Next for the flying range: a small camera quadcopter with guards round its propellers. It's for beginners of 14 and up, who will fly it in the living room and in the garden on calm days. They will steer it into things. If it drifts level against a flat wall, from any side, the wall has to meet the guards and not the blades, and it should survive a 1 m fall onto a hard floor. It should hold its height when the stick is let go, and show at a glance which end is the front. Plan on 120,000 a year.

Our box takes 380 x 380 mm and 100 mm of height. Keep it under 170 g ready to fly. We want 6 minutes of ordinary flying from a charge, at 7.4 V and 29 W at full power. The set's charger balances two cells in series, with the pack out of the craft, and the handset works at 2.4 GHz. The camera is a module we already buy: 2 MP, microSD slot, 5.8 GHz transmitter, 7.4 V at 0.2 A, on a 21 x 27.6 mm board with a 4.2 mm lens barrel. Owners must be able to change the battery and take the camera off by hand, and to replace a propeller or a guard with a small screwdriver. Expect 0 to 40 °C, damp grass, dust and grit.

A contract factory will build it for us. Like most in the toy trade it has moulding, die casting, stamping, wire work, turning, printing, sewing and electronics assembly, with suppliers nearby for foam, headed parts, motors, cells and connectors. Tell me plainly what still needs testing.

**Design reasoning**

**Lifting 162 g with very small motors**

I budget 162 g ready to fly and size the hover for 165 g, because a weight budget rarely shrinks. I assume a thrust coefficient of 0.13. A 132 mm propeller at 5,550 rpm then lifts 0.13 x 1.2 x 92.5² x 0.132⁴ = 0.405 N, so four carry 165 g. At 6,500 rpm each lifts 0.56 N, or 57 g. That makes 227 g in all, 1.4 times the budget. Whether that is enough to climb and steer after friction isn't shown yet.

At that speed I estimate 6 mN·m per propeller. A brushed coreless motor of 8.5 x 16 mm gives about 1 mN·m at 40,000 rpm. Without gears it could only turn a propeller of about 45 mm: torque goes with speed squared and diameter to the fifth power. Four of those lift some 115 g, less than the craft weighs. Brushless motors could drive directly, but each needs three wires and a three-phase controller, where a brushed one needs two wires, one transistor and a diode. So I gear the brushed motor down, 9 teeth to 56. That gives 6,430 rpm and 6.2 mN·m before friction.

The box would allow propellers of about 170 mm. At equal thrust, torque grows with diameter, to 7.7 mN·m, more than this stage gives at the motor's rated 1 mN·m. I stay at 132 mm.

The rotors stand on a 194 mm square, 137 mm from the middle. Their discs come within 71 mm of the middle and so clear the saucer-shaped body, whose radius is 65.5 mm. Like senses of rotation lie on the diagonals.

**Keeping walls off the blades**

A flat wall can only reach a corner rotor within 45° of its diagonal, so an arc of 97° would be enough against walls. It would leave the propeller's inner side open to a finger or a chair leg, so the rail runs right round. That costs 5.6 mm² x 327 mm x 4 x 1.13 mg/mm³ = 8 g. A foot under the rail's inner side stands in a slot in the arm and saves two more struts. The slot is 1.6 mm longer than the foot's pin, because nylon grows in damp. The rail's outside lies at 72.4 mm from the rotor's axis and the blade's tip at 66 mm. The smallest gap between tip and guard is 3.9 mm, where the struts meet the rail. Guards are nylon, which bends and recovers. Each sits on two pegs and one screw.

**A gear stage that lives in grit**

Motor and rotor stand 9.78 mm apart in one moulded carrier, so a single piece sets the mesh. It is glass-filled PP, which takes up almost no water; the motor's grip and the shaft's end float then last in damp. Two oiled bronze bushes stand 12.5 mm apart between centres and carry a 1.46 mm hardened stainless shaft. The float is 0.25 mm. It follows from where the acetal wheel and the propeller's adapter stop on the shaft, so nobody has to set it.

The force at the pinion's teeth is 1 mN·m / 1.35 mm = 0.74 N. With a form factor of 0.25 that puts 0.74 / (1.7 x 0.3 x 0.25) = 6 MPa on nylon teeth of module 0.3; their life is to be tested. I leave the pod open under the gears, so that grit can be brushed out. The carrier sits on two 1.2 mm dowels between the shells.

**Body and landing gear**

Separate arm tubes would need a joint at each end, and housings for wires and lamps besides. Two ABS shells with 0.9 mm walls form saucer, arms and pods together, and close into box sections. At 120,000 a year, every plastic piece is injection moulded. That asks for draft, and for 0.45 mm rounding at the roots of most of the shells' ribs. In the lower shell, bands 0.45 mm thick on the floor lead the melt toward the arms. Two PP skids, four screws each, hold the camera 27 mm off the floor. The dome's top is at 83.6 mm.

**Pack and camera share the middle**

The pack is 25 x 46 x 10.4 mm, 7.4 V and 360 mAh. It has to lie near the middle to balance the camera. With a door in the belly, the camera would have to come off at every battery change, because the front 10 mm of the pack lies above the camera's case. So the pack goes in from the tail, taped into a tray 73.5 mm long that fills the way to the door. A three-pole plug in the tray's nose meets a socket under the flight board, and the same plug serves the balance charger. The roof leaves 1.05 mm for the pack to swell.

The camera's case slides onto the belly on a T rail 18 mm long, past a detent on a springy tongue. The tongue lifts at about 4 N and its ramp is 50° steep, so with friction I expect 7 to 9 N to free the camera. Its lead has its own plug.

**Currents and wires**

Full power takes 4 x 0.9 A for the motors, 0.2 A for the camera and 0.1 A for lamps and logic: 3.9 A, or 28.9 W. A stalled motor draws 2.6 A, and four would blow the 5 A fuse. The firmware therefore holds each to 1.1 A, which makes 4.7 A in all, and stops the motors if one is blocked.

One board under the dome carries controller, inertial chip, 2.4 GHz radio and motor switches, with a barometer under foam for holding height. Two motor wires and two lamp wires run along each arm through notches in the ribs. Front lamps shine down through orange lenses, rear ones through blue-green, and a fifth lamp lights two slots on top of the nose. The switch's plug has a pitch of its own, 1.5 mm, so it can't be exchanged with a lamp's or a motor's.

**Building and mending it**

Drives, boards and camera are built aside. Lenses, lamps, small boards, door, board mount and flight board go into the lower shell from above, then the four drives and their plugs. The upper shell closes over them. Motor covers and guards follow, and the guards' screws reach through to the lower shell and hold the craft shut while it is turned over for the other screws and the skids. Propellers, camera and battery come last. An owner changes a propeller by lifting a cap and driving one screw; a guard also takes one screw, but the propeller inside its rail has to come off first.

**Check against the brief**

- 380 x 380 x 100 mm: met, 339 x 339 x 84 mm over guards and dome.
- 170 g: 162 g by estimate, 158 g for the drawn pieces and 4 g for wires, chips and solder, to be weighed.
- 7.4 V, 29 W at full power: not shown. The sum above gives 28.9 W at nominal voltage, but rests on 0.9 A per motor, still to be measured. With all motors at their current limit it is 35 W, so the firmware must also cap the total.
- 6 minutes: to be tested. It allows a mean of 0.36 Ah / 0.1 h = 3.6 A, or 2.9 A with a fifth of the charge kept back. I estimate 2.7 A in hover, but unbroken full power would last only 5.5 minutes, or 4.4 with that reserve.
- Flat wall from any side: met at first touch, with 6.4 mm between wall and blade tip. The struts are springy, and a hard hit can push the rail onto the blades. The speed at which that happens is to be worked out from the struts' stiffness and tested; if a drifting craft reaches it, the struts must be stiffer.
- 1 m fall: to be tested.
- Holding height: to be tested.
- Front and rear told apart: met in layout, by lamp colour from below and by the lit nose from above. How well it shows in sunlight is to be tested.
- Charger, handset and camera module: met in voltage, poles, radio band and room; the radio links are to be tested, and whether the charger takes the pack's plug must be asked.
- Battery and camera by hand: met in layout; the forces at the latch, the battery's plug and the detent are to be tested.
- Propeller and guard with a screwdriver: met, with one screw for a propeller and two for a guard, whose propeller comes off first.
- 0 to 40 °C, damp and grit: materials chosen for it, to be tested. The boards still need a coating against damp, and the motors' heat under their covers has to be measured at 40 °C.
- 120,000 a year: the processes suit it; mould cavities for 480,000 sets of a pod's pieces are to be worked out with the factory.

A wall or an upright chair leg meets the guards' rails before the blades. But the blades' tips turn about 1 mm above the rails' tops, and a finger can still slip over or under a rail. Between struts and foot a rail is soft, and a push can bend it onto the blades; how hard a push is to be tested. Box and manual must therefore warn owners to keep hands away from turning blades. That is no cure: the rail must also rise to cover the tips.

Some weak spots remain. The gears are open below, and need a cover if grit stops them. The drive lifts only 1.4 times the craft's weight and has only 4% of torque in hand at full speed before friction, which can use that up, so top thrust needs measuring early; a shortfall calls for stronger motors. The battery door opens without a tool, as the brief asks.

design.py (build123d, millimetres) builds the pieces and their assembly, and ends with product, the parts list, where each made piece names the folder of its shop programs. Its other words: bodies: what moves as one, the first standing still; joins: how the copies of a body hold; joints: a tree, each at 0 in the pose drawn; after: joints that move first; holds_by: the pair that keeps a setting, or hand, or load; stops: copies that meet at the end of a range; couples: gears, screws, belts and cables; cables: drawn only; order: each copy with the way it comes from, and how far; show: about six seconds of the product at work; limbs: a latch, tab or flap that bends as part of its piece; yearly: how many are made in a year; spec: the ratings, loads, sizes and flows of such a product; drives: what moves each axis; balances: it walks, flies, swims or balances. Part 1 of 3:

FILE: design.py
import functools
import math

from build123d import *


# ---- Layout. An arm's own frame has x outward along it; heights are above the floor.
ROTOR_XY = 97  # half the distance between neighbouring rotors
REACH = ROTOR_XY * math.sqrt(2)  # from the middle to a rotor
ARM_ANGLES = (-45, 45, 135, -135)  # front right, rear right, rear left, front left
SPINS = (-1, 1, -1, 1)  # 1 is anticlockwise from above
BLADE_ANGLES = (51, 135, 43, 134)
WALL, LENS_WALL, CASE_WALL = 0.9, 0.95, 1.15  # of the shells, the lenses and the small cases
ROOT_R = WALL / 2  # inside corners of the shells, and the roots of their ribs and bosses

# ---- Skin
SAUCER_R, SEAM_Z, POD_SEAM_Z, BELLY_Z = 65.5, 56, 49, 41
SEAM = [(0, SEAM_Z), (67, SEAM_Z), (94, 51), (118, POD_SEAM_Z), (240, POD_SEAM_Z)]  # the shells' parting: radius, height
DOME_AXES, DOME_FOOT_Z, DOME_Z = (43, 24), 71, 83.6  # the dome is the top of an ellipsoid
SAUCER_TOP = [(SAUCER_R + 0.1, SEAM_Z - 2, 0), (SAUCER_R - 0.1, 58.3, 2), (54, 61.4, 30), (34, 65.6, 0), (0, 65.6, 0)]  # radius, height, corner radius
SAUCER_BOTTOM = [(SAUCER_R + 0.1, SEAM_Z + 2, 0), (SAUCER_R - 0.1, 54.2, 2), (35, BELLY_Z, 12), (0, BELLY_Z, 0)]
POD_R, DECK_Z, POD_BOTTOM_Z = 14, 53.4, 41.8
# along the arm, half width at the seam; upper shell: lean of the flank, height of shoulder and spine, shoulder size; lower shell: the same
ARM_ROWS = [
    (23, 39.8, 5.2, 70.4, 75, 1.5, 4, 53, 47, 1.8),
    (30, 32.6, 5, 70.4, 73.6, 1.5, 4, 53, 47, 1.8),
    (35, 28.4, 5, 69.5, 72.2, 1.5, 4, 53, 47, 1.8),
    (41, 25.1, 5, 68, 70.3, 1.5, 4, 52.8, 46.5, 1.8),
    (51, 21.5, 4.5, 65.1, 67.2, 1.6, 3.6, 52.2, 46.1, 2.2),
    (63, 18.2, 3.9, 61.8, 63.6, 1.8, 3, 51.5, 45.8, 2.6),
    (76, 14.9, 3.1, 58.7, 60.5, 2.1, 2.6, 50, 45.5, 2.8),
    (88, 12.6, 2.2, 56.7, 58.5, 2.4, 2.2, 48.4, 45.5, 2.8),
    (100, 11.1, 1.7, 55.2, 56.8, 2.6, 2, 47, 45.5, 2.6),
    (112, 10.1, 1.4, 54.1, 55.2, 2.8, 2, 46, 44.9, 2.5),
    (120, 10, 1.3, 53.5, 53.7, 2.8, 2.2, 44.8, 43, 2.8),
    (127, 11.6, 1.2, DECK_Z, DECK_Z, 2.8, 2, 43, POD_BOTTOM_Z, 3),
    (133, 13.5, 1, DECK_Z, DECK_Z, 2.8, 1.5, POD_BOTTOM_Z, POD_BOTTOM_Z, 3),
    (REACH, POD_R, 1, DECK_Z, DECK_Z, 2.8, 1.3, POD_BOTTOM_Z, POD_BOTTOM_Z, 3),
]


def seam_z(radius):
    """Height of the shells' parting at that distance from the middle."""
    return next(z0 + (z1 - z0) * (radius - r0) / (r1 - r0) for (r0, z0), (r1, z1) in zip(SEAM, SEAM[1:]) if radius <= r1)


def between(rows, x):
    """The row at x, on smooth curves through the rows that never overshoot them and end level."""
    rates = [[(q - p) / (b[0] - a[0]) for p, q in zip(a, b)] for a, b in zip(rows, rows[1:])]
    slopes = [rates[0], *([2 * p * q / (p + q) if p * q > 0 else 0 for p, q in zip(a, b)] for a, b in zip(rates, rates[1:])), [0] * len(rows[0])]
    k = max([0] + [i for i in range(len(rows) - 1) if rows[i][0] <= x])
    h = rows[k + 1][0] - rows[k][0]
    t = min(max((x - rows[k][0]) / h, 0), 1)
    return [(1 + 2 * t) * (1 - t) ** 2 * a + t * (1 - t) ** 2 * h * p + t * t * (3 - 2 * t) * b + t * t * (t - 1) * h * q
            for a, b, p, q in list(zip(rows[k], rows[k + 1], slopes[k], slopes[k + 1]))[1:]]


def arm_outline(x, side):
    """Half an arm's section as (across, up): its foot past the seam, the shoulder's corner, the crown's peak; and the shoulder's size."""
    wide, *sizes = between(ARM_ROWS, x)
    lean, shoulder, spine, size = sizes[:4] if side > 0 else sizes[4:]
    seam = sum(seam_z(math.hypot(x + d, wide)) for d in (-3, 0, 3)) / 3
    return Vector(wide + 1.5 * lean / abs(shoulder - seam), seam - 1.5 * side), Vector(wide - lean, shoulder), Vector(0, spine + 0.75 * (spine - shoulder)), size


def arm_section(x, side, wall, half=False):
    """The section of the upper (side 1) or lower (-1) arm at x, set in by wall: flank, shoulder and crown."""
    foot, corner, peak, size = arm_outline(x, side)
    ahead, behind = arm_outline(min(x + 0.5, REACH), side), arm_outline(x - 0.5, side)
    up, over = (corner - foot).normalized(), (peak - corner).normalized()
    inward = [Vector(-d.Y, d.X) * side for d in (up, over)]
    flank, crown = (wall * math.hypot(1, (ahead[1] - behind[1]).dot(n)) for n in inward)
    det = inward[0].X * inward[1].Y - inward[0].Y * inward[1].X
    corner += Vector(flank * inward[1].Y - crown * inward[0].Y, crown * inward[0].X - flank * inward[1].X) / det
    foot, peak = foot + Vector(flank / inward[0].X, 0) - up * wall / 4, peak + Vector(0, crown / inward[1].Y)
    size -= wall * 0.6 * math.tan(math.radians(up.get_angle(over) / 2))
    a, b = corner - up * size, corner + over * size
    at = lambda p, way=1: Vector(x, p.X * way, p.Y)
    edges = [Edge.make_line(at(foot), at(a)), Edge.make_bezier(at(a), at(corner), at(b))]
    if half:
        spine, base = Vector(0, (b.Y + peak.Y) / 2), Vector(0, foot.Y)
        return Wire([*edges, *(Edge.make_line(at(p), at(q)) for p, q in ((b, spine), (spine, base), (base, foot)))])
    return Wire([*edges, Edge.make_bezier(at(b), at(peak), at(b, -1)), Edge.make_bezier(at(b, -1), at(corner, -1), at(a, -1)),
                 Edge.make_line(at(a, -1), at(foot, -1)), Edge.make_line(at(foot, -1), at(foot))])


def spun(points, wall=0.0, side=1):
    """A solid of revolution about z from (radius, height, corner radius) points that run from the rim to the axis, set in by wall."""
    ps = [Vector(r, z) for r, z, _ in points]
    normals = [Vector(-(b - a).Y, (b - a).X).normalized() * side for a, b in zip(ps, ps[1:])]
    ps = [p + (m + n) * (wall / (1 + m.dot(n))) for p, m, n in zip(ps, normals[:1] + normals, normals + normals[-1:])]
    with BuildPart() as body:
        with BuildSketch(Plane.XZ) as profile:
            Polygon(*(ps + [Vector(0, ps[0].Y)])[::side], align=None)
            for p, (_, _, radius) in zip(ps, points):
                if radius:
                    fillet(profile.vertices().sort_by_distance(p)[0], radius - wall)
        revolve(axis=Axis.Z)
    return body.part


@functools.cache
def past_seam(side):
    """All that lies above (1) or below (-1) the shells' parting."""
    far = SEAM_Z + 70 * side
    outline = Wire.make_polygon([(r, 0, z) for r, z in [*SEAM, (SEAM[-1][0], far), (0, far)]])
    return Solid.revolve(Face(outline), 360, Axis.Z)


def on_arms(*shapes):
    return [shape.rotate(Axis.Z, a) for a in ARM_ANGLES for shape in shapes]


@functools.cache
def arm_skin(side, wall=0.0):
    """One arm with its pod, mitred toward its neighbours and reaching a little past the seam."""
    start = ARM_ROWS[0][0] if side > 0 else 41
    count = round((REACH - start) / 4.5)
    with BuildPart() as arm:
        add(Solid.make_loft([arm_section(start + (REACH - start) * k / count, side, wall) for k in range(count + 1)]))
        add(Solid.revolve(Face(arm_section(REACH, side, wall, half=True)), 180, Axis((REACH, 0, 0), (0, 0, -1))))
        with BuildSketch():
            Polygon((0, 0), (170, -170), (170, 170), align=None)
        extrude(amount=100, mode=Mode.INTERSECT)
    return arm.part.solid()


@functools.cache
def skin(side, wall=0.0):
    """The upper (1) or lower (-1) body: four arms on the saucer, and the dome. With wall, the room inside it."""
    with BuildPart() as body:
        add(on_arms(arm_skin(side, wall)))
        add(spun(SAUCER_TOP if side > 0 else SAUCER_BOTTOM, wall, side))
        if side > 0:
            wide, high, edge = DOME_AXES[0] - wall, DOME_AXES[1] - wall, DOME_AXES[0] - 4 - wall
            turn = math.asin((edge - 0.15) / wide)
            crown = [(wide * math.sin(turn * k / 8), DOME_Z - DOME_AXES[1] + high * math.cos(turn * k / 8)) for k in range(9)]
            with BuildSketch(Plane.XZ):
                with BuildLine():
                    Spline(*crown, tangents=[(1, 0), (wide * math.cos(turn), -high * math.sin(turn))])
                    Polyline(crown[-1], (edge, SEAM_Z + 5), (0, SEAM_Z + 5), crown[0])
                make_face()
            revolve(axis=Axis.Z)
    return body.part


# ---- Propeller and cap
HUB_D, HUB_Z, HUB_TOP_Z, CAP_TOP_Z = 6.8, 60.8, 69.2, 75
SPIGOT_D, SPIGOT_H, SPIGOT_GROOVE, SCREW_WELL_D = 5.1, 2.2, 0.15, 2.9
CAP_PLAY, CAP_PIP, CAP_PIP_ARC = 0.2, 0.25, 30  # the cap's skirt springs oval as its two pips pass into the spigot's groove, and 5 to 10 N pull it off
NAIL_NOTCH = (3.2, 0.7)  # in the hub, under each pip
# radius, leading and trailing edge from the blade's axis, height of mid-chord, rise across the chord, thickness
BLADE_ROWS = [(2.2, 2.1, -2.1, 66.3, 2.2, 1.7), (8, 2.9, -3.1, 66.5, 3, 1.5), (14, 4.7, -5, 66.8, 4.2, 1.3), (22, 7, -7.2, 67, 6, 1.1), (32, 8, -8.5, 67.3, 6, 1),
              (44, 7.3, -8.3, 67.9, 4.4, 0.95), (54, 5.6, -7, 68.5, 2.8, 0.9), (61, 3.6, -5, 68.9, 1.6, 0.85), (64.5, 2, -3.2, 69.1, 0.9, 0.8), (66, 0.6, -1.5, 69.2, 0.3, 0.8)]
CAMBER = 0.033
BLADE_EDGE = 0.7  # blunt edges

# ---- Guard
GUARD_R, GUARD_Z, RAIL = 71.3, 67, (2.3, 2.6)
STRUT_ANGLE, STRUT_Z, STRUT_KNEE_Z, STRUT_BEND_R, STRUT_T, STRUT_WIDTHS = 35, 56.25, 54.8, 17, 2.3, (4.4, 3.2)
COLLAR_R, COLLAR_Z, COLLAR_TOP_Z = 8.9, 55, 57.5
RAIL_FOOT_D, RAIL_FOOT_Z, RAIL_FOOT_TIP_Z, RAIL_FOOT_SLOT = 3, 63.5, 60.2, (3.2, 1.9)  # the rail's inner side stands in a slot in the arm, which is long because nylon grows in damp
TIP_SCREW_X, PEG_Y, PEG_D, PEG_L = 10.7, 7.5, 1.6, 2.4

# ---- Motor cover
COVER_R, PLINTH_Z, COVER_STEP_Z, COVER_TOP_Z = 5.55, 53.8, 60.3, 63
LEAD_GROOVE, LEAD_ROOM = (1.6, 0.35), 0.5  # the motor's leads run down between motor and tower: their groove's width and depth, and how far the cover stands off for them

# ---- Rotor drive
MODULE, PINION_TEETH, GEAR_TEETH, SHIFT = 0.3, 9, 56, 0.35
PINION_BACKLASH, GEAR_BACKLASH, MESH_PLAY = 0.01, 0.05, 0.03  # the teeth run with their centres 0.1 off either way
MOTOR_X = -MODULE * (PINION_TEETH + GEAR_TEETH) / 2 - MESH_PLAY
MOTOR_D, MOTOR_L, MOTOR_SHAFT_D, MOTOR_SHAFT_L, MOTOR_Z = 8.5, 16, 1, 3.6, 45.4  # coreless motor, size 8516
PINION_Z, PINION_FACE, PINION_BORE, PINION_LEAD = MOTOR_Z - MOTOR_SHAFT_L, 2.8, 0.95, 0.15
GEAR_Z, GEAR_FACE, GEAR_HUB_D, GEAR_PAD_D, GEAR_HOLES = 42.2, 1.7, 3.4, 5.2, 6
SHAFT_D, JOURNAL_D, SHAFT_TOP_Z, SHAFT_HEAD, GRIP = 1.5, 1.46, 62.3, (2.3, 0.5), 0.08  # GRIP: interference of knurls and motor
GEAR_BORE, ADAPTER_BORE = SHAFT_D - GRIP, JOURNAL_D - GRIP
BUSH_D, BUSH_L, BUSH_GRIP, END_FLOAT = 4, 2, 0.04, 0.25  # the float is what remains with the gear on the shaft's head and the adapter on its end
TOWER_Z, TOWER_TOP_Z, TOWER_D = 44.5, 59, 5.8
JOURNAL_Z, SHAFT_LEAD = (TOWER_Z - 0.2, TOWER_TOP_Z + 0.4), (0.15, 0.3)
PLATE_Z, RING_R, SLEEVE_BORE, SLEEVE_TOP_Z, SLEEVE_SPLIT, TAIL_SCREW_X = 48.1, 11.8, 8.6, 52.2, 1.6, -20.2
DOWEL_Y, DOWEL_D, DOWEL_PLAY = 10.2, 1.2, 0.15  # two pegs in each pod locate its carrier
ADAPTER_D, ADAPTER_FLATS, ADAPTER_FLOOR, ADAPTER_TOP_Z = 4, 3.3, 0.9, 67.6
LEAD_IN = 0.3

# ---- Screws for plastics
SCREW_D, PILOT_D, CLEAR_D, BOSS_D, WELL_D = 1.4, 1.1, 1.6, 3.2, 3.1
BOSS_PLAY, BOSS_SOCKET_H = 0.3, 1.1  # of the upper shell's bosses in the lower shell's
GUARD_SCREW_D, GUARD_PILOT_D, GUARD_CLEAR_D = 1.7, 1.35, 1.9

# ---- Shell details
VENT_X, VENT_PITCH, VENT_Y, VENT = 104, 6, 5.5, (2.8, 2.2)
LOWER_VENT_X, LOWER_VENT_Y = 109, 7
NOSE_SLOT_X, NOSE_Y, NOSE_SLOT, NOSE_SLOT_ANGLE = 9.8, -53.9, (14, 3), 9.5
NOSE_SLOT_DRAFT, NOSE_LENS_PLAY = 8, 0.3  # slots and light bars taper, and find each other
LIP_PLAY, LIP_H, ARM_LIP_X = 0.15, 0.8, (78, 106)
LIP_R = SAUCER_R - WALL - LIP_PLAY
NOSE_STRIP_Z, NOSE_PLATE_Z = 54.8, 57.2
ARM_SCREWS = [(68.5, 8.2, 54.4), (68.5, -8.2, 54.4), (REACH + TAIL_SCREW_X, 0, PLATE_Z - 1)]  # along, across, height of the head's seat
SAUCER_SCREWS = [(56, 0, 54), (-56, 0, 54)]
LENS_X, LENS_Z, LENS, LENS_FLANGE, LENS_BOTTOM_Z = 92, 47.7, (22.6, 6.6), (30, 8.6), 44.3  # under each arm
STRIP, STRIP_CORNER, STRIP_HOLE_X, STRIP_PIN_D, STRIP_PADS = (28, 6, 0.8), 1.5, 12.3, 1.2, [(0, 0), (-3.6, 0)]
LOWER_RIBS, UPPER_RIBS, WIRE_Y = (74.5, 112.3), (83, 100), 4
LOWER_RIB_GAPS, UPPER_RIB_GAP = (0.8, 1.2), 2.2  # how far the ribs end short of the seam

# ---- Battery bay, door, boards
FLOOR_Z = BELLY_Z + WALL
BATTERY, BATTERY_Y, BATTERY_PLAY, TRAY_CORNER = (25, 46, 10.4), -8.5, 0.15, 0.5  # the pack's ends stand clear of the tray's round corners
TRAY_Z, TRAY_WALL, TRAY_PLAY, TRAY_SIDE_Z, TRAY_SHOULDER_Z = 42.5, 1, 0.25, 47.5, 53
TRAY_FRONT_Y, TRAY_TAPER, TRAY_WINDOW, FINGER_WELL = -14.2, 2.2, (15, 34), 11.5
BATTERY_Z, TRAY_HALF = TRAY_Z + WALL, BATTERY[0] / 2 + BATTERY_PLAY + TRAY_WALL
BAY_HALF, TAIL_HALF, TAIL_Y, ROOF_Z = TRAY_HALF + TRAY_PLAY, 16.9, 62.3, 54.85  # the roof leaves the pack 10% to swell
RAIL_X, CHEEK_Z, FINGER_NOTCH = 9.6, 45.5, (17, 35.5)  # the notch in the tail's floor: width, front end
ROOF_RAIL, ROOF_WINDOWS = (9.5, 13.5), [(-20, -12), (-9, 14.5), (18.5, 36), (39, 55.5)]  # from x to x; from y to y
HINGE_Y, HINGE_Z, HINGE_D, HINGE_PLAY, HINGE_PIN_L, DOOR_T = 60.2, 41.5, 1.6, 0.1, 1.4, 1.2
TRAY_BACK_Y, JAMB_Y = HINGE_Y - DOOR_T / 2 - TRAY_PLAY, HINGE_Y - 2.8  # the shut door backs the tray
DOORWAY_LEAN = 3  # degrees, because the mould's halves shut on each other along the doorway's edges
DOOR_TOP_Z, DOOR_FRAME = ROOF_Z - TRAY_PLAY, (2.6, 3.2)  # the frame round the door: width, thickness
LATCH_ROOT_X, LATCH_END_X, LATCH_H, LATCH_STROKE, LATCH_ANGLE, BARB = -10.5, 9.5, 2.7, 1.3, 3.4, (2, 2.2, 1)  # about 4 N on the nib free the door
NIB_Z = DOOR_TOP_Z - LATCH_H - 1
BOARD, BOARD_MIDDLE_Y, BOARD_CORNER, BOARD_Z, BOARD_HOLE = (40, 43, 1), -1.5, 2, 58, 16.5
SOCKET_X, SOCKET_Y, SOCKET_W, SOCKET_H, POLE_PITCH = 17.3, 2.75, 3.2, 4.2, 1.25  # Molex PicoBlade 53047
SOCKET_L = {poles: (poles - 1) * POLE_PITCH + 3 for poles in (2, 3)}
MOTOR_SOCKET, MOTOR_SOCKET_AT, MOTOR_PITCH, MOTOR_PLUG_H = (7.5, 3.8, 6), (16.8, 9.9), 2.5, 2  # JST B2B-EH-A, for an EHR-2 plug
SWITCH_SOCKET, SWITCH_SOCKET_AT, SWITCH_PITCH = (4.5, 3.5, 4.5), (10, -15.3), 1.5  # JST B2B-ZR, for a ZHR-2 plug: a series of its own, which mates with no lamp's or motor's lead
NOSE_SOCKET_AT, CAMERA_SOCKET_AT, AERIAL_AT, BAROMETER_AT = (10.5, -19.9), (-11, -19.9), (-10, 17.8), (8, 0)
# The battery's blade connector has three poles: minus, the tap between the cells for the balance charger, and plus.
CONNECTOR_AT, CONNECTOR_PITCH, CONNECTOR_PINS_Y = (0, TRAY_FRONT_Y - 0.8, 52.3), 2.5, -19  # the middle of the socket's mouth; its pins in the board
CONNECTOR_BODY, CONNECTOR_NOSE, CONNECTOR_NECK, CONNECTOR_LEAD = (10, 4.2, 6.2), (8, 2.4, 3.5), 8, 0.5  # width, height, length
CONNECTOR_TAIL = 3.2  # the plug's length behind the socket's mouth
FOAM, FOAM_CORNER = (5, 5, 3), 1
SMALL_BOARD_CORNER, SMALL_SCREW_L, WIRE_PITCH = 1.5, 4, 3.6
SWITCH_BOARD, SWITCH_BOARD_AT, SWITCH_AT, SWITCH_HOLES, SWITCH_PADS_AT, SWITCH_PIN_HOLE = (18, 10, 0.8), (26, 0, 45.7), (0, -2), [(-7, -2), (7, -2)], (0, 3), 0.9
PORT_BOARD, PORT_BOARD_AT, PORT_AT, PORT_HOLES, PORT_PADS_AT = (13, 14, 0.8), (-17.5, -30, 47), (-2, 0), [(1, -4.5), (1, 4.5)], (4.8, 0)
PORT, PORT_PITCH, PORT_PLUG_H = (7.9, 4.5, 6), 2, 2  # JST B3B-PH-K, for a PHR-3 plug
SLIDE_SWITCH_L = 8.5  # body length along the travel
SLIDE_SWITCH_W = 3.7  # body width
SLIDE_SWITCH_H = 3.5  # body height, along the lever
SLIDE_SWITCH_TURN = 0  # 0: lever up from the board, 90: lever level with the board
SLIDE_SWITCH_MID = 1.75  # height of the body's middle above the board
SLIDE_SWITCH_LEVER = 3  # how far the lever stands out
SLIDE_SWITCH_LEVER_X = 2  # lever size along the travel
SLIDE_SWITCH_LEVER_Y = 1.5  # lever size across
SLIDE_SWITCH_TRAVEL = 2  # travel from one position to the next
SLIDE_SWITCH_WAYS = 2  # positions
SLIDE_SWITCH_PINS = [[-2.5, 0], [0, 0], [2.5, 0]]  # pins' places on the board, x and y
SLIDE_SWITCH_PEGS = []  # x of the frame's solder legs, if it has them
SLIDE_SWITCH_PIN = 0.6  # pin width

# ---- Skids: y, z of the band's middle, its half width and thickness, from the pad to the crown of the arch
SKID_ROWS = [(-27.6, 40.2, 7.4, 2.3), (-29.4, 36, 7.4, 2.2), (-32, 29.5, 5.3, 2.1), (-35.4, 21, 4.4, 2), (-40, 9.5, 4.4, 2), (-40.6, 4.6, 4.9, 2.3), (-36.5, 1.7, 5.1, 2.5), (-30.5, 1.2, 5.2, 2.3), (-22, 1.9, 5.1, 2.2), (-11, 3.8, 4.2, 1.9), (0, 4.7, 3.6, 1.9)]
SKID_LEAN = [(-2, 56), (1.3, 52.2), (5, 47.8), (10, 44.4), (21, 40.3), (29, 36.6), (35.5, 31.6), (39, 31), (43, 31)]  # height, distance from the middle
SKID_STATIONS = 36
PAD_X, PAD_HALF, PAD_Y, PAD_T = 31, 7.7, (20.8, 30), 1.8
SKID_SCREWS = [(PAD_X + dx, y) for dx in (-4, 4) for y in (-23.5, 23.5)]

# ---- Camera
CAMERA_W, CAMERA_Z, CAMERA_TOP_Z, CAMERA_FACE_Y, CAMERA_SEAM_Y, CAMERA_CORNER = 26, 27, 38.1, -32, -27, 3.6
CAMERA_BACK_Y = 2
EYE_Z, EYE_RING_D, EYE_D, CAMERA_SCREW_X, PANEL_W = 31, 7.4, 4.2, 5.9, 16
CAMERA_BOARD_Z, SHOE_HALF, SHOE_L, SHOE_Z, SHOE_PLAY = 34, 6.5, 18, 39.3, 0.1  # the board's underside and the T rail
CARD_SLOT, CARD_SOCKET_DEPTH = (11.4, 1.2), 11  # a microSD card, 11 x 15 x 1, is pushed in and stands 2.8 out of the case
HOOKS_Y, HOOKS_Z = (CAMERA_SEAM_Y + 2, CAMERA_SEAM_Y + SHOE_L - 5), SHOE_Z - SHOE_PLAY - 0.95
RAIL_NOSE, HOOK_RAMP = (1.5, 2.8, 0.3), (1.5, 0.45)  # lead-ins: the T rail's across, along and up; the hooks' along and down
DETENT, DETENT_RAMP, TONGUE_HALF = 0.8, 50, SHOE_HALF - 1.8  # the camera pulls out over a ramp on a tongue of the floor, which lifts at about 4 N
BELLY_PAD_AT, BELLY_PAD_D = (0, -2, HOOKS_Z), 7  # steadies the camera's tail and takes the sprue
LEADER = (34, 7, 0.45)  # thicker bands in the floor lead the melt toward the arms

# Both small boards face down, with their length fore and aft.
FLIP = Rot(180, 0, 0)
SWITCH_BOARD_PLACE, PORT_BOARD_PLACE = (Pos(x, y, z + size[2]) * Rot(0, 0, 90) * FLIP for (x, y, z), size in ((SWITCH_BOARD_AT, SWITCH_BOARD), (PORT_BOARD_AT, PORT_BOARD)))
SWITCH_PLACE = SWITCH_BOARD_PLACE * Pos(*SWITCH_AT, SWITCH_BOARD[2])
CAMERA_PORT = PORT_BOARD_PLACE * Pos(*PORT_AT, PORT_BOARD[2])
SMALL_SCREWS = [(place * Pos(*hole)).position for place, holes in ((SWITCH_BOARD_PLACE, SWITCH_HOLES), (PORT_BOARD_PLACE, PORT_HOLES)) for hole in holes]


def slope(degrees):
    return math.tan(math.radians(degrees))


def post(x, y, z0, z1, d, draft=0.6):
    """A round of diameter d at z1 that widens toward z0 by its draft."""
    foot = Plane((x, y, z0), x_dir=(1, 0, 0), z_dir=(0, 0, z1 - z0))
    return Solid.make_cone(d / 2 + abs(z1 - z0) * slope(draft), d / 2, abs(z1 - z0), foot) if draft else Solid.make_cylinder(d / 2, abs(z1 - z0), foot)


def peg(x, y, z0, z1, d):
    """A locating pin from z0, with a lead-in at its tip z1."""
    neck = z1 - math.copysign(LEAD_IN, z1 - z0)
    return post(x, y, z0, neck, d, 0) + post(x, y, neck, z1, d - 2 * LEAD_IN * slope(30), 30)


def rib(x0, x1, y0, y1, z0, z1, draft=0.6):
    """A block of that plan at z1 that widens toward z0 by its draft."""
    x0, x1, y0, y1 = *sorted((x0, x1)), *sorted((y0, y1))
    plan = lambda z, e: Wire.make_polygon([(x0 - e, y0 - e, z), (x1 + e, y0 - e, z), (x1 + e, y1 + e, z), (x0 - e, y1 + e, z)])
    if not draft:
        return Solid.make_box(x1 - x0, y1 - y0, abs(z1 - z0), Plane((x0, y0, min(z0, z1))))
    return Solid.make_loft([plan(z0, abs(z1 - z0) * slope(draft)), plan(z1, 0)], ruled=True)


def box(x0, x1, y0, y1, z0, z1):
    return rib(x0, x1, y0, y1, z0, z1, 0)


def plan_box(middle, length, width, z0, z1):
    return box(middle.X - length / 2, middle.X + length / 2, middle.Y - width / 2, middle.Y + width / 2, z0, z1)


def oval(x, y, z0, z1, length, width, draft=0.6, angle=0):
    """A round-ended block of that size at z1 that widens toward z0 by its draft."""
    grow = 2 * abs(z1 - z0) * slope(draft)
    with BuildPart() as part:
        with BuildSketch(Plane((x, y, z0), x_dir=(1, 0, 0), z_dir=(0, 0, z1 - z0))):
            SlotOverall(length + grow, width + grow, rotation=math.copysign(1, z1 - z0) * angle)
        extrude(amount=abs(z1 - z0), taper=draft)
    return part.part.solid()


def clipped(shapes, inside):
    """Bosses and ribs, ended in the middle of the wall that carries them."""
    return [solid for shape in shapes for solid in (shape & inside).solids()]


def screw_boss(x, y, seat):
    """The lower shell's boss round a screw's well; its rim takes the tip of the upper shell's boss."""
    return post(x, y, BELLY_Z, seat + 1 + BOSS_SOCKET_H * (seat > PLATE_Z), WELL_D + 2.2)


def screw_well(x, y, seat):
    well, mouth = [post(x, y, BELLY_Z - 1, seat, WELL_D), post(x, y, seat, seat + 1, CLEAR_D, 0)], seat + 1 + BOSS_SOCKET_H
    if seat < PLATE_Z:
        return well
    return well + [post(x, y, mouth, seat + 1, BOSS_D + BOSS_PLAY, 0), post(x, y, mouth + 0.1, mouth - LEAD_IN, BOSS_D + BOSS_PLAY, 30)]


def shell_boss(x, y, z):
    """The upper shell's boss for a screw, with a lead-in at its tip z."""
    return post(x, y, DOME_FOOT_Z, z + LEAD_IN, BOSS_D) + post(x, y, z + LEAD_IN, z, BOSS_D - 2 * LEAD_IN * slope(30), 30)


def arm_lip(way):
    """The lip on one side of a lower arm; it leans in with the upper shell's flank, and leads that home."""
    sections = []
    for x in range(ARM_LIP_X[0], ARM_LIP_X[1] + 1, 7):
        foot, corner, *_ = arm_outline(x, 1)
        seam, lean = seam_z(math.hypot(x, foot.X)), (foot.X - corner.X) / (corner.Y - foot.Y)
        y = foot.X - lean * (seam - foot.Y) - WALL * math.hypot(1, lean) - LIP_PLAY
        crest = y - lean * LIP_H
        outline = [(y + 1.5, seam - 0.6), (y, seam), (crest, seam + LIP_H), (crest - 0.6, seam + LIP_H), (crest - 0.8, BELLY_Z), (y + 1.5, BELLY_Z)]
        sections.append(Wire.make_polygon([(x, way * across, z) for across, z in outline]))
    return Solid.make_loft(sections, ruled=True)


def vent(x, y, z0, z1):
    return plan_box(Vector(x, y), *VENT, z0, z1)


def pod_opening(z0, z1, more=0.0):
    """The keyhole under the gear and pinion."""
    with BuildPart() as hole:
        with BuildSketch(Plane.XY.offset(z0)):
            with Locations((REACH, 0)):
                Circle(MODULE * (GEAR_TEETH + 2) / 2 + 0.3 + more)
            with Locations((REACH + MOTOR_X + 1, 0)):
                SlotCenterToCenter(2, 5 + 2 * more)
        extrude(amount=z1 - z0)
    return hole.part.solid()


def nose_slots(z0, z1, less=0.0):
    less += 2 * (z1 - SAUCER_TOP[2][1]) * slope(NOSE_SLOT_DRAFT)
    return [oval(s * NOSE_SLOT_X, NOSE_Y, z0, z1, NOSE_SLOT[0] - less, NOSE_SLOT[1] - less, NOSE_SLOT_DRAFT, s * NOSE_SLOT_ANGLE) for s in (-1, 1)]


@functools.cache
def upper_fittings():
    """What the upper shell has beside its skin: the ribs and screws' bosses, whose roots are rounded; an arm's plinth, its pod's bosses with the plinth, and its holes; the middle's holes."""
    tip = REACH + TIP_SCREW_X
    ceiling = lambda x, y: between(ARM_ROWS, x)[3] - WALL - 0.3 - abs(y) / 12
    arm = [shell_boss(x, y, max(seat + 1, POD_SEAM_Z)) for x, y, seat in ARM_SCREWS]
    arm += [rib(x - 0.45, x + 0.45, -20, 20, DOME_FOOT_Z, seam_z(x) + UPPER_RIB_GAP) for x in UPPER_RIBS]
    ribs = on_arms(*clipped(arm, arm_skin(1, WALL / 2)))
    arm = clipped([oval(tip + 1.5, 0, DECK_Z, POD_SEAM_Z, BOSS_D + 3, BOSS_D)], arm_skin(1, WALL / 2))
    arm += [post(x, 0, between(ARM_ROWS, x)[3] - WALL / 2, LENS_Z + LENS_WALL + STRIP[2], 2) for x in UPPER_RIBS]  # hold the LED strip down
    arm += [post(REACH, s * PEG_Y, DECK_Z - 0.5, DECK_Z - 2.4, PEG_D + 2) for s in (-1, 1)]
    with BuildPart() as plinth:  # seat of the motor cover and guard
        with BuildSketch(Plane.XY.offset(DECK_Z - 0.5)):
            with Locations((REACH, 0)):
                Circle(COLLAR_R + 0.4)
            with Locations((REACH + MOTOR_X / 2, 0)):
                SlotCenterToCenter(-MOTOR_X, 2 * COVER_R + 1)
        extrude(amount=PLINTH_Z - DECK_Z + 0.5)
        add(post(tip, 0, DECK_Z - 1.6, PLINTH_Z, BOSS_D + 0.2, 0))
    middle = [shell_boss(x, y, seat + 1) for x, y, seat in SAUCER_SCREWS]
    middle += [rib(x - 0.45, x + 0.45, NOSE_Y - 1.5, NOSE_Y + 3.5, DOME_FOOT_Z, NOSE_PLATE_Z + LENS_WALL) for x in (-18.2, 0, 18.2)]  # hold the nose lens down
    middle += [rib(x - 0.45, x + 0.45, HINGE_Y - 4, HINGE_Y, DOME_FOOT_Z, SEAM_Z) for x in (-10, 10)]  # hold the bay's roof down
    ribs += clipped(middle, spun(SAUCER_TOP, WALL / 2))
    holes = [post(x, y, POD_SEAM_Z - 1, ceiling(x, y), PILOT_D, 0) for x, y, _ in ARM_SCREWS]
    holes += [post(tip, 0, POD_SEAM_Z - 1, PLINTH_Z + 1, GUARD_CLEAR_D, 0), *(post(REACH, s * PEG_Y, DECK_Z - 3, PLINTH_Z + 1, PEG_D + 0.2, 0) for s in (-1, 1))]
    holes += [oval(REACH + MOTOR_X / 2, 0, DECK_Z - 1.5, PLINTH_Z + 1, MOTOR_D + 0.5 - MOTOR_X, MOTOR_D + 0.5, 0)]
    holes += [oval(REACH - GUARD_R, 0, RAIL_FOOT_TIP_Z, RAIL_FOOT_Z + 1, *RAIL_FOOT_SLOT, 0)]  # takes the foot of the guard's rail
    holes += [vent(x, y, DECK_Z - 2, DECK_Z + 6) for x in range(VENT_X, VENT_X + 3 * VENT_PITCH, VENT_PITCH) for y in (-VENT_Y, VENT_Y)]
    slots = nose_slots(NOSE_PLATE_Z + 1.5, SEAM_Z + 7) + [post(x, y, seat, SEAM_Z + 3.7, PILOT_D, 0) for x, y, seat in SAUCER_SCREWS]
    return ribs, plinth.part, arm[0].fuse(*arm[1:], plinth.part), holes, slots


@functools.cache
def deck():
    """The upper body above the seam, rounded where the arms' flanks meet the saucer."""
    saucer = spun(SAUCER_TOP)
    with BuildPart() as body:
        add(skin(1))
        add(past_seam(1), mode=Mode.INTERSECT)
        curves = body.edges().filter_by(GeomType.BSPLINE).filter_by_position(Axis.Z, SEAM_Z + 0.1, DOME_FOOT_Z)
        fillet([edge for edge in curves if saucer.distance_to(edge @ 0.5) < 0.01], ROOT_R)
    return body.part


@functools.cache
def make_upper_shell():
    """Dome, saucer and the tops of the arms, with the pods' decks, the vents and the nose's slots."""
    ribs, _, bosses, holes, slots = upper_fittings()
    with BuildPart() as shell:
        add(deck())
        add(skin(1, WALL), mode=Mode.SUBTRACT)
        add(ribs)
        fillet(shell.edges(Select.NEW), ROOT_R)
        add(on_arms(bosses))
        add(on_arms(*holes) + slots, mode=Mode.SUBTRACT)
    return shell.part


@functools.cache
def belly(wall=0.0):
    """The lower body with the battery bay's tail and the skids' seats. With wall, the room inside it."""
    seats = [rib(sx * (PAD_X - PAD_HALF - 0.5 + wall), sx * (PAD_X + PAD_HALF + 0.5 - wall), sy * (PAD_Y[0] - 0.5 + wall), sy * (PAD_Y[1] + 0.5 - wall), BELLY_Z + 9, BELLY_Z + wall, 3) for sx in (-1, 1) for sy in (-1, 1)]
    blocks = [rib(wall - TAIL_HALF, TAIL_HALF - wall, 20, TAIL_Y - wall, SEAM_Z + 0.5, BELLY_Z + wall), *seats]
    if wall == WALL:  # round inside corners
        blocks = [block.fillet(ROOT_R, block.edges().sort_by(Axis.Z)[:-4]) for block in blocks]
    with BuildPart() as body:
        add(skin(-1, wall))
        add(blocks)
    return body.part


def doorway():
    return rib(-BAY_HALF, BAY_HALF, HINGE_Y - HINGE_D / 2 - HINGE_PLAY, SAUCER_R + 4, SEAM_Z + 1, FLOOR_Z, DOORWAY_LEAN)


def cheek(y0, y1):
    """The wall that guides the tray on the right, with round roots."""
    spread, foot = (CHEEK_Z - FLOOR_Z) * slope(0.6), 1.2 * ROOT_R
    half = [(WALL / 2, CHEEK_Z), (WALL / 2 + spread, FLOOR_Z), (WALL / 2 + foot, FLOOR_Z), (WALL / 2 + foot, FLOOR_Z - WALL / 2)]
    with BuildPart() as wall:
        with BuildSketch(Plane.XZ.offset(-y1)) as section:
            Polygon(*((BAY_HALF + WALL / 2 + s * x, z) for s in (-1, 1) for x, z in half[::-s]), align=None)
            fillet(section.vertices().group_by(Axis.Y)[1].sort_by(Axis.X)[1:3], ROOT_R)
        extrude(amount=y1 - y0)
    return wall.part


def hinge_seats():
    """The pockets that the door's pins lie in."""
    half = HINGE_D / 2 + HINGE_PLAY
    return [box(s * BAY_HALF, s * (BAY_HALF + HINGE_PIN_L + 0.2), HINGE_Y - half, HINGE_Y + half, HINGE_Z - half, FLOOR_Z + 1) for s in (-1, 1)]


def hook_windows():
    """Openings in the floor over the camera's hooks, down to the hooks' lips and their ramps."""
    front, back, lip = HOOKS_Y[0] - 0.1, HOOKS_Y[1] + 0.1, SHOE_Z - SHOE_PLAY
    with BuildPart() as windows:
        for s in (-1, 1):
            with BuildSketch(Plane.YZ.offset(s * TONGUE_HALF)):
                Polygon((front, lip - HOOK_RAMP[1]), (front + HOOK_RAMP[0], lip), (back, lip), (back, FLOOR_Z + 1), (front, FLOOR_Z + 1), align=None)
            extrude(amount=s * (SHOE_HALF + SHOE_PLAY - TONGUE_HALF))
    return windows.solids()


@functools.cache
def make_lower_shell():
    """The chassis: seats for drives, lenses, switch and skids, the battery bay, the board's posts and the camera's shoe."""
    tip, sides = REACH + TIP_SCREW_X, (-1, 1)
    arm = [screw_boss(*screw) for screw in ARM_SCREWS]
    arm += [rib(x - 0.45, x + 0.45, -20, 20, BELLY_Z, seam_z(x) - gap) for x, gap in zip(LOWER_RIBS, LOWER_RIB_GAPS)]
    arm += [oval(LENS_X, 0, LENS_BOTTOM_Z - 1, LENS_Z, LENS_FLANGE[0] + 0.4, LENS_FLANGE[1] + 0.4)]
    ribs = on_arms(*clipped(arm, arm_skin(-1, WALL / 2)))
    arm = [oval(tip + 1.5, 0, POD_BOTTOM_Z, PLATE_Z, 2 * GUARD_SCREW_D + 3, 2 * GUARD_SCREW_D)]
    arm += [oval(REACH, s * (DOWEL_Y + 2), POD_BOTTOM_Z, PLATE_Z, DOWEL_D + 4.4, DOWEL_D + 0.4, angle=90) for s in sides]  # seats of the carrier's ring
    arm = clipped(arm + [arm_lip(s) for s in sides], arm_skin(-1, WALL / 2))
    arm += [peg(REACH, s * DOWEL_Y, PLATE_Z, POD_SEAM_Z + LEAD_IN, DOWEL_D) for s in sides]
    leaders = on_arms(rib(0, LEADER[0], -LEADER[1] / 2, LEADER[1] / 2, FLOOR_Z - 0.3, FLOOR_Z + LEADER[2], 30))
    leaders += [rib(-TONGUE_HALF - 0.5, TONGUE_HALF + 0.5, CAMERA_SEAM_Y - 2.9, 0, FLOOR_Z - 0.3, FLOOR_Z + LEADER[2], 30)]  # stiffens the camera's tongue
    holes = [part for screw in ARM_SCREWS for part in screw_well(*screw)] + [vent(LOWER_VENT_X, s * LOWER_VENT_Y, BELLY_Z, POD_SEAM_Z) for s in sides]
    holes += [box(x - 1, x + 1, y - 1.1, y + 1.1, seam_z(x) - (3.6 if x < LENS_X else 2), SEAM_Z + 1) for x in LOWER_RIBS for y in (-WIRE_Y, WIRE_Y)]  # wire notches
    holes += [oval(LENS_X, 0, LENS_Z + 0.5, LENS_BOTTOM_Z, LENS[0] + 0.15, LENS[1] + 0.15), pod_opening(POD_BOTTOM_Z - 1, POD_BOTTOM_Z + 3.5), post(tip, 0, PLATE_Z + 1, PLATE_Z - 4.7, GUARD_PILOT_D, 0)]

    root, stop = FLOOR_Z - 0.4, TRAY_FRONT_Y - 0.05
    middle = [screw_boss(*screw) for screw in SAUCER_SCREWS] + [post(s * STRIP_HOLE_X, NOSE_Y, BELLY_Z, NOSE_STRIP_Z, 2.8) for s in sides]
    ribs += clipped(middle, spun(SAUCER_BOTTOM, WALL / 2, -1))
    middle = [post(x, y, BELLY_Z, z - PORT_BOARD[2], BOSS_D) for x, y, z in SMALL_SCREWS]
    with BuildPart() as lip:  # locates the upper shell at the nose and both sides
        for angle in (0, 180, 270):
            with BuildSketch(Plane.XZ.rotated((0, 0, angle - 12))):
                Polygon((LIP_R - 1, SEAM_Z - 2.2), (LIP_R + 0.5, SEAM_Z - 1.1), (LIP_R + 0.5, SEAM_Z), (LIP_R, SEAM_Z), (LIP_R, SEAM_Z + LIP_H - LEAD_IN), (LIP_R - LEAD_IN, SEAM_Z + LIP_H),
                        (LIP_R - 0.95, SEAM_Z + LIP_H), align=None)
            revolve(axis=Axis.Z, revolution_arc=24)
    middle = clipped(middle, spun(SAUCER_BOTTOM, WALL / 2, -1)) + lip.solids()
    middle += [post(s * STRIP_HOLE_X, NOSE_Y, NOSE_STRIP_Z - 1, NOSE_PLATE_Z - 0.3, STRIP_PIN_D, 0) for s in sides]
    ribs += [post(sx * BOARD_HOLE, sy * BOARD_HOLE, root, ROOF_Z, BOSS_D) for sx in sides for sy in sides]
    middle += [post(s * x, y, root, BELLY_Z + 4.2, BOSS_D) for s in sides for x, y in SKID_SCREWS]
    right = cheek(stop - 0.5, JAMB_Y - 0.2)
    middle += [right, right.mirror(Plane.YZ)]
    for s in sides:  # the tray's rail and front stop; the cheek's ties to the board's posts; the hinge's lug
        middle += [box(s * RAIL_X, s * (RAIL_X + WALL), stop - 0.5, JAMB_Y, root, TRAY_Z),
                   rib(s * (RAIL_X - 1.5), s * BOARD_HOLE, stop - 1.2, stop, root, CHEEK_Z), rib(s * (BAY_HALF + 0.5), s * BOARD_HOLE, BOARD_HOLE - 1.2, BOARD_HOLE + 1.2, root, CHEEK_Z),
                   box(s * BAY_HALF, s * (BAY_HALF + HINGE_PIN_L + 1.2), HINGE_Y - 1.8, HINGE_Y + 1.8, HINGE_Z - 1.8, root)]
    middle += [post(*BELLY_PAD_AT[:2], root, BELLY_PAD_AT[2], BELLY_PAD_D, 5)]
    (front, back), heel = HOOKS_Y, CAMERA_SEAM_Y - DETENT / slope(DETENT_RAMP)
    with BuildPart() as shoe:  # hooks, end stop and detent for the camera
        for s in sides:
            add([box(s * (SHOE_HALF + SHOE_PLAY), s * (SHOE_HALF + 1), front, back, HOOKS_Z, root), box(s * (SHOE_HALF - 1.7), s * (SHOE_HALF + 1), front, back, HOOKS_Z, SHOE_Z - SHOE_PLAY)])
        add(box(-3, 3, CAMERA_SEAM_Y + SHOE_L + 0.15, CAMERA_SEAM_Y + SHOE_L + 1.3, SHOE_Z, root))
        with BuildSketch(Plane.YZ):
            Polygon((CAMERA_SEAM_Y - 2.5, root), (CAMERA_SEAM_Y - 2.5, BELLY_Z), (heel - 0.4, BELLY_Z - DETENT), (heel, BELLY_Z - DETENT), (CAMERA_SEAM_Y, BELLY_Z), (CAMERA_SEAM_Y, root), align=None)
        extrude(amount=2, both=True)
    cuts = [part for screw in SAUCER_SCREWS for part in screw_well(*screw)]
    cuts += [post(sx * BOARD_HOLE, sy * BOARD_HOLE, ROOF_Z + 1, ROOF_Z - 5, PILOT_D, 0) for sx in sides for sy in sides]
    cuts += [post(s * x, y, BELLY_Z - 1, BELLY_Z + 5, PILOT_D, 0) for s in sides for x, y in SKID_SCREWS]
    cuts += [doorway(), box(-BAY_HALF, BAY_HALF, HINGE_Y - HINGE_D / 2 - HINGE_PLAY, SAUCER_R + 4, BELLY_Z - 1, FLOOR_Z), *hinge_seats(), *hook_windows()]
    cuts += [oval(0, HINGE_Y, BELLY_Z - 1, FLOOR_Z + 1, 2 * (HINGE_Y - FINGER_NOTCH[1]), FINGER_NOTCH[0], 0, 90)]
    cuts += [box(s * TONGUE_HALF, s * (TONGUE_HALF + 1.1), CAMERA_SEAM_Y - 3.6, front - 0.1, BELLY_Z - 1, FLOOR_Z + 1) for s in sides]
    cuts += [box(-TONGUE_HALF, TONGUE_HALF, CAMERA_SEAM_Y - 3.6, CAMERA_SEAM_Y - 2.5, BELLY_Z - 1, FLOOR_Z + 1)]
    cuts += [plan_box(SWITCH_PLACE.position, SLIDE_SWITCH_LEVER_Y + 1, SLIDE_SWITCH_LEVER_X + SLIDE_SWITCH_TRAVEL + 1, BELLY_Z - 1, FLOOR_Z + 1),
             plan_box(CAMERA_PORT.position, PORT[1] + 0.5, PORT[0] + 0.5, BELLY_Z - 1, PORT_BOARD_AT[2])]
    cuts += [post(x, y, z, z - SMALL_SCREW_L - 0.6, PILOT_D, 0) for x, y, z in SMALL_SCREWS]
    cuts += [post(*BELLY_PAD_AT[:2], FLOOR_Z + 1, BELLY_PAD_AT[2] + 1.6, BELLY_PAD_D - 3, 5)]
    with BuildPart() as shell:
        add(belly())
        add(past_seam(-1), mode=Mode.INTERSECT)
        add(belly(WALL), mode=Mode.SUBTRACT)
        add(leaders[0].fuse(*leaders[1:]))
        add(ribs)
        fillet(shell.edges(Select.NEW), ROOT_R)
        add(on_arms(arm[0].fuse(*arm[1:])) + middle + shoe.solids())
        add(on_arms(*holes) + cuts, mode=Mode.SUBTRACT)
    return shell.part


def blade_line(radius, spin):
    """A blade's camber line at that radius: trailing edge, control point, leading edge; and its thickness."""
    lead, trail, z, rise, thick = between(BLADE_ROWS, radius)
    return [Vector(radius, spin * trail, z - rise / 2), Vector(radius, spin * (lead + trail) / 2, z + 2 * CAMBER * (lead - trail)), Vector(radius, spin * lead, z + rise / 2)], thick


def blade_radii():
    """Stations along a blade, closer toward its round tip."""
    root, tip = BLADE_ROWS[0][0], BLADE_ROWS[-1][0]
    return [root + (tip - root) * math.sin(k / 20 * 1.3) / math.sin(1.3) for k in range(21)]


def blade_section(radius, spin):
    (trail, middle, lead), thick = blade_line(radius, spin)
    edge, belly_ = Vector(0, 0, BLADE_EDGE / 2), Vector(0, 0, thick - BLADE_EDGE / 2)
    return Wire([Edge.make_bezier(trail + edge, middle + belly_, lead + edge), Edge.make_line(lead + edge, lead - edge),
                 Edge.make_bezier(lead - edge, middle - belly_, trail - edge), Edge.make_line(trail - edge, trail + edge)])


def adapter_stem(z0, z1, play=0.0):
    """The round with two flats that drives the propeller."""
    with BuildPart() as stem:
        with BuildSketch(Plane.XY.offset(z0)):
            Circle((ADAPTER_D + play) / 2)
            Rectangle(ADAPTER_D + 1, ADAPTER_FLATS + play, mode=Mode.INTERSECT)
        extrude(amount=z1 - z0, taper=0.6)
    return stem.part


def groove(radius, depth):
    """The outline of the spigot's groove, or of a pip in the cap, from the hub upward."""
    return [(radius - inward, HUB_TOP_Z + z) for inward, z in ((0, 0.1), (depth, 0.4), (depth, 0.6), (0, 1.3))]


def propeller(spin):
    """Two cambered, twisted blades on a hub with the adapter's flats, the screw's well and the cap's spigot."""
    # The flats carry the torque both ways, so the screw only holds the lift; it forms its own thread in the adapter, which locks it.
    blade = Solid.make_loft([blade_section(r, spin) for r in blade_radii()])
    waist = BLADE_ROWS[0][3]
    with BuildPart() as prop:
        with BuildSketch(Plane.XZ):
            Polygon((0, HUB_Z), (HUB_D / 2 - 0.1, HUB_Z), (HUB_D / 2, waist), (HUB_D / 2, HUB_TOP_Z), (SPIGOT_D / 2, HUB_TOP_Z), *groove(SPIGOT_D / 2, SPIGOT_GROOVE),
                    (SPIGOT_D / 2, HUB_TOP_Z + SPIGOT_H - 0.7), (SPIGOT_D / 2 - LEAD_IN, HUB_TOP_Z + SPIGOT_H), (0, HUB_TOP_Z + SPIGOT_H), align=None)
        revolve(axis=Axis.Z)
        add([blade, blade.rotate(Axis.Z, 180)])
        add(adapter_stem(HUB_Z, ADAPTER_TOP_Z, 0.06), mode=Mode.SUBTRACT)
        add([post(0, 0, HUB_Z, CAP_TOP_Z, CLEAR_D, 0), post(0, 0, CAP_TOP_Z, ADAPTER_TOP_Z + 1.2, SCREW_WELL_D)], mode=Mode.SUBTRACT)
        add([box(-NAIL_NOTCH[0] / 2, NAIL_NOTCH[0] / 2, s * (SPIGOT_D / 2 + 0.1), s * HUB_D, HUB_TOP_Z - NAIL_NOTCH[1], HUB_TOP_Z) for s in (-1, 1)], mode=Mode.SUBTRACT)
    return prop.part


def make_propeller_ccw():
    return propeller(1)


def make_propeller_cw():
    return propeller(-1)


def make_propeller_cap():
    """Snaps on the propeller's spigot, over its screw; a fingernail lifts it off."""
    outer, inner, neck = HUB_D / 2, (SPIGOT_D + CAP_PLAY) / 2, HUB_TOP_Z + SPIGOT_H + 0.1
    with BuildPart() as cap:
        with BuildSketch(Plane.XZ):
            with BuildLine():
                Polyline((inner - 0.1, neck), (inner, HUB_TOP_Z + 1.3), (inner, HUB_TOP_Z), (outer, HUB_TOP_Z), (outer - 0.1, CAP_TOP_Z - outer + 0.1))
                RadiusArc((outer - 0.1, CAP_TOP_Z - outer + 0.1), (0, CAP_TOP_Z), -(outer - 0.1))
                Line((0, CAP_TOP_Z), (0, neck + inner - 0.1))
                RadiusArc((0, neck + inner - 0.1), (inner - 0.1, neck), inner - 0.1)
            make_face()
        revolve(axis=Axis.Z)
        for angle in (90, 270):
            with BuildSketch(Plane.XZ.rotated((0, 0, angle - CAP_PIP_ARC / 2))):
                pip = groove(inner, CAP_PIP)
                Polygon(*pip[::-1], (inner + 0.3, pip[0][1]), (inner + 0.3, pip[-1][1]), align=None)
            revolve(axis=Axis.Z, revolution_arc=CAP_PIP_ARC)
    return cap.part


def strut_line():
    """A strut's middle line as (radius, height, slope): falling a little from the collar, then a bend up to the rail."""
    turn = math.acos(1 - (GUARD_Z - STRUT_KNEE_Z) / STRUT_BEND_R)
    root, knee = COLLAR_R - 2, GUARD_R - 0.7 - STRUT_BEND_R * math.sin(turn)
    level = [(root + (knee - root) * k / 10, STRUT_KNEE_Z + (STRUT_Z - STRUT_KNEE_Z) * (1 - k / 10) ** 1.5, 0) for k in range(10)]
    return level + [(knee + STRUT_BEND_R * math.sin(a), STRUT_KNEE_Z + STRUT_BEND_R * (1 - math.cos(a)), a) for a in (turn * k / 5 for k in range(6))]

def make_guard():
    """A rail right round the propeller, on two struts and a foot in the arm, from a collar that two pegs and a screw hold on the pod."""
    line = strut_line()
    with BuildPart() as strut:
        for k, (r, z, a) in enumerate(line):
            with BuildSketch(Plane((r, 0, z), x_dir=(0, 1, 0), z_dir=(math.cos(a), 0, math.sin(a)))):
                RectangleRounded(STRUT_WIDTHS[0] + (STRUT_WIDTHS[1] - STRUT_WIDTHS[0]) * k / (len(line) - 1), STRUT_T - 0.4 * a / line[-1][2], 0.6)
        loft()
    with BuildPart() as guard:
        with BuildSketch(Plane.XY.offset(COLLAR_Z)):
            Circle(COLLAR_R)
            Circle(COVER_R + 0.2, mode=Mode.SUBTRACT)
            Rectangle(COLLAR_R + 1, 2 * COLLAR_R + 2, align=(Align.MIN, Align.CENTER), mode=Mode.INTERSECT)
            with Locations((0, PEG_Y), (0, -PEG_Y)):
                Circle(1.7)
            with Locations((TIP_SCREW_X, 0)):
                Circle(2.7)
        extrude(amount=COLLAR_TOP_Z - COLLAR_Z)
        for s in (-1, 1):
            add([post(0, s * PEG_Y, COLLAR_Z + 1, PLINTH_Z, 3.2, 0), peg(0, s * PEG_Y, PLINTH_Z, PLINTH_Z - PEG_L, PEG_D)])
        with BuildSketch(Plane.XZ):
            with Locations((GUARD_R, GUARD_Z)):
                RectangleRounded(*RAIL, 0.7)
        revolve(axis=Axis.Z)
        add([strut.part.rotate(Axis.Z, s * STRUT_ANGLE) for s in (-1, 1)])
        add([post(-GUARD_R, 0, GUARD_Z, RAIL_FOOT_Z, RAIL_FOOT_D), peg(-GUARD_R, 0, RAIL_FOOT_Z, RAIL_FOOT_TIP_Z, PEG_D)])
        add([post(TIP_SCREW_X, 0, COLLAR_Z, COLLAR_TOP_Z, GUARD_CLEAR_D, 0), post(TIP_SCREW_X, 0, COLLAR_TOP_Z, COLLAR_Z + 1, 3.5, 0)], mode=Mode.SUBTRACT)
    return guard.part


def cover_body(wall):
    """The motor cover's outside, or with wall the room in it."""
    with BuildPart() as body:
        add(oval(MOTOR_X / 2, 0, PLINTH_Z, COVER_STEP_Z - wall, 2 * (COVER_R - wall) - MOTOR_X, 2 * (COVER_R - wall)))
        add(oval(MOTOR_X + LEAD_ROOM / 2, 0, COVER_STEP_Z - 2, COVER_TOP_Z - wall, 2 * (COVER_R - wall) - 0.2 + LEAD_ROOM, 2 * (COVER_R - wall) - 0.2))
        if not wall:
            fillet(body.edges().group_by(Axis.Z)[-1], 0.7)
    return body.part


def lead_groove():
    """Inside the cover, the leads' way over the motor's rim and down its side toward the tower."""
    (wide, deep), side = LEAD_GROOVE, MOTOR_X + LEAD_ROOM + COVER_R - CASE_WALL - 0.15
    return rib(MOTOR_X + 1, side + deep, -wide / 2, wide / 2, COVER_STEP_Z - 2, COVER_TOP_Z - CASE_WALL + deep)


def make_motor_cover():
    """Covers motor, leads and tower, and holds the motor down on its seat; the rotor's shaft passes through its lower step."""
    with BuildPart() as cover:
        add(cover_body(0))
        add(oval(TIP_SCREW_X - 2.5, 0, PLINTH_Z, COLLAR_Z, 9.4, 4.4, 0))  # lug under the guard's screw
        add(cover_body(CASE_WALL), mode=Mode.SUBTRACT)
        add([box(MOTOR_X - 1, MOTOR_X + 1, s * (MOTOR_D / 2 - 1), s * (COVER_R - 0.8), MOTOR_Z + MOTOR_L, COVER_TOP_Z - 0.8) for s in (-1, 1)])  # pads on the motor's rim
        add([post(0, 0, PLINTH_Z, COVER_STEP_Z, 5.5, 0), post(TIP_SCREW_X, 0, PLINTH_Z, COLLAR_Z, GUARD_CLEAR_D, 0)], mode=Mode.SUBTRACT)
        add(lead_groove(), mode=Mode.SUBTRACT)
    return cover.part


def skid_x(z):
    return between(SKID_LEAN, z)[0]


def skid_section(path, t):
    """The band's section at the share t of its length: crowned faces, round edges."""
    middle, along = path @ t, path % t
    across = Vector(0, -along.Z, along.Y)
    shares = [path.param_at_point((0, y, z)) for y, z, *_ in SKID_ROWS]
    half, thick = between([(share, *row[2:]) for share, row in zip(shares, SKID_ROWS)], min(t, 1 - t))
    lean = (skid_x(middle.Z + 1) - skid_x(middle.Z - 1)) / 2
    at = lambda s, n: middle + across * n + Vector(skid_x(middle.Z) + s + lean * across.Z * n, 0, 0)
    flat, edge = half - 0.9, 0.75
    edges = []
    for s in (1, -1):
        edges += [Edge.make_bezier(at(-s * flat, s * edge), at(0, s * (thick - edge)), at(s * flat, s * edge)),
                  Edge.make_bezier(at(s * flat, s * edge), at(s * (flat + 1.2), s * (edge - 0.2)), at(s * (flat + 1.2), s * (0.2 - edge)), at(s * flat, -s * edge))]
    return Wire(edges)


def skid_path():
    points = [(0, y, z) for y, z, *_ in SKID_ROWS]
    return Edge.make_spline(points + [(0, -y, z) for _, y, z in points[-2::-1]])


def make_skid():
    """A band that runs from one pad down to two feet, arched between them, and up to the other pad."""
    path = skid_path()
    sections = [skid_section(path, k / SKID_STATIONS) for k in range(SKID_STATIONS + 1)]
    with BuildPart() as skid:
        add(Solid.make_loft(sections))
        for s in (-1, 1):
            pad = lambda x, e: Wire.make_polygon([(x, s * y, z) for y, z in ((PAD_Y[0] + e, BELLY_Z), (PAD_Y[0] + e, BELLY_Z - PAD_T + e), (PAD_Y[1] - e, BELLY_Z - PAD_T + e), (PAD_Y[1] - e, BELLY_Z))])
            add(Solid.make_loft([pad(PAD_X - PAD_HALF, 0.08), pad(PAD_X, 0), pad(PAD_X + PAD_HALF, 0.08)], ruled=True))
        add([post(x, y, BELLY_Z - PAD_T - 0.2, BELLY_Z, CLEAR_D, 0) for x, y in SKID_SCREWS], mode=Mode.SUBTRACT)
    return skid.part


def across_camera(y):
    """The plane at y, centred on the camera's case; its normal points aft."""
    return Plane((0, y, (CAMERA_Z + CAMERA_TOP_Z) / 2), x_dir=(1, 0, 0), z_dir=(0, 1, 0))


def along_y(x, z, y0, y1, d, draft=0.0):
    return post(x, -z, y0, y1, d, draft).rotate(Axis.X, -90)


def lying(x0, x1, z0, z1, y0, y1):
    """A block of that face at y1 that widens toward y0 by its draft."""
    return rib(x0, x1, -z0, -z1, y0, y1).rotate(Axis.X, -90)


def camera_cup(wall):
    with BuildPart() as cup:
        with BuildSketch(across_camera(CAMERA_SEAM_Y)):
            RectangleRounded(CAMERA_W - 2 * wall, CAMERA_TOP_Z - CAMERA_Z - 2 * wall, CAMERA_CORNER - wall)
        extrude(amount=CAMERA_BACK_Y - CAMERA_SEAM_Y - wall, taper=0.6)
        fillet(cup.edges().group_by(Axis.Y)[-1], 1.4 - wall)
    return cup.part


def camera_lead_notch():
    return box(-CAMERA_W / 2 - 1, -CAMERA_W / 2 + 1.5, CAMERA_SEAM_Y, CAMERA_SEAM_Y + 2, EYE_Z, EYE_Z + 2)


def make_camera_case():
    """A cup with a T rail that slides into the belly's shoe."""
    back = CAMERA_BACK_Y - 0.5
    with BuildPart() as case:
        add(camera_cup(0))
        add(camera_cup(CASE_WALL), mode=Mode.SUBTRACT)
        for s in (-1, 1):
            add([along_y(s * CAMERA_SCREW_X, EYE_Z, back, CAMERA_SEAM_Y, 2.9, 0.6), lying(s * (CAMERA_SCREW_X - 0.6), s * (CAMERA_SCREW_X + 0.6), CAMERA_Z + 1, EYE_Z, back - 0.4, CAMERA_SEAM_Y)])
            add([box(s * 8.3, s * 9.6, back - 3, back, *z) for z in ((CAMERA_BOARD_Z - 1.4, CAMERA_BOARD_Z - 0.1), (CAMERA_BOARD_Z + 0.9, CAMERA_TOP_Z - 1.2))])  # fork for the board's edge
        e = (SHOE_L - RAIL_NOSE[1]) * slope(0.6)
        rail = lambda y, less, low, high: Wire.make_polygon([(x, y, z) for x, z in ((less - SHOE_HALF, low), (SHOE_HALF - less, low), (SHOE_HALF - less, high), (less - SHOE_HALF, high))])
        tip, top = CAMERA_SEAM_Y + SHOE_L, BELLY_Z - SHOE_PLAY
        add([Solid.make_loft([rail(CAMERA_SEAM_Y, 0, SHOE_Z, top), rail(tip - RAIL_NOSE[1], e, SHOE_Z + e, top - e), rail(tip, e + RAIL_NOSE[0], SHOE_Z + e + RAIL_NOSE[2], top - e - 0.03)], ruled=True),
             lying(-1, 1, CAMERA_TOP_Z - 0.4, top - 0.4, CAMERA_SEAM_Y, tip)])  # T rail with a tapered end
        add([along_y(s * CAMERA_SCREW_X, EYE_Z, CAMERA_SEAM_Y, CAMERA_SEAM_Y + 8, PILOT_D) for s in (-1, 1)], mode=Mode.SUBTRACT)
        add([camera_lead_notch(), along_y(0, EYE_Z + 1, back - 2, back + 2, 1.3)], mode=Mode.SUBTRACT)  # ways for lead and aerial
        add(box(-CARD_SLOT[0] / 2, CARD_SLOT[0] / 2, back - 2, back + 2, CAMERA_BOARD_Z + 1, CAMERA_BOARD_Z + 1 + CARD_SLOT[1]), mode=Mode.SUBTRACT)
    return case.part
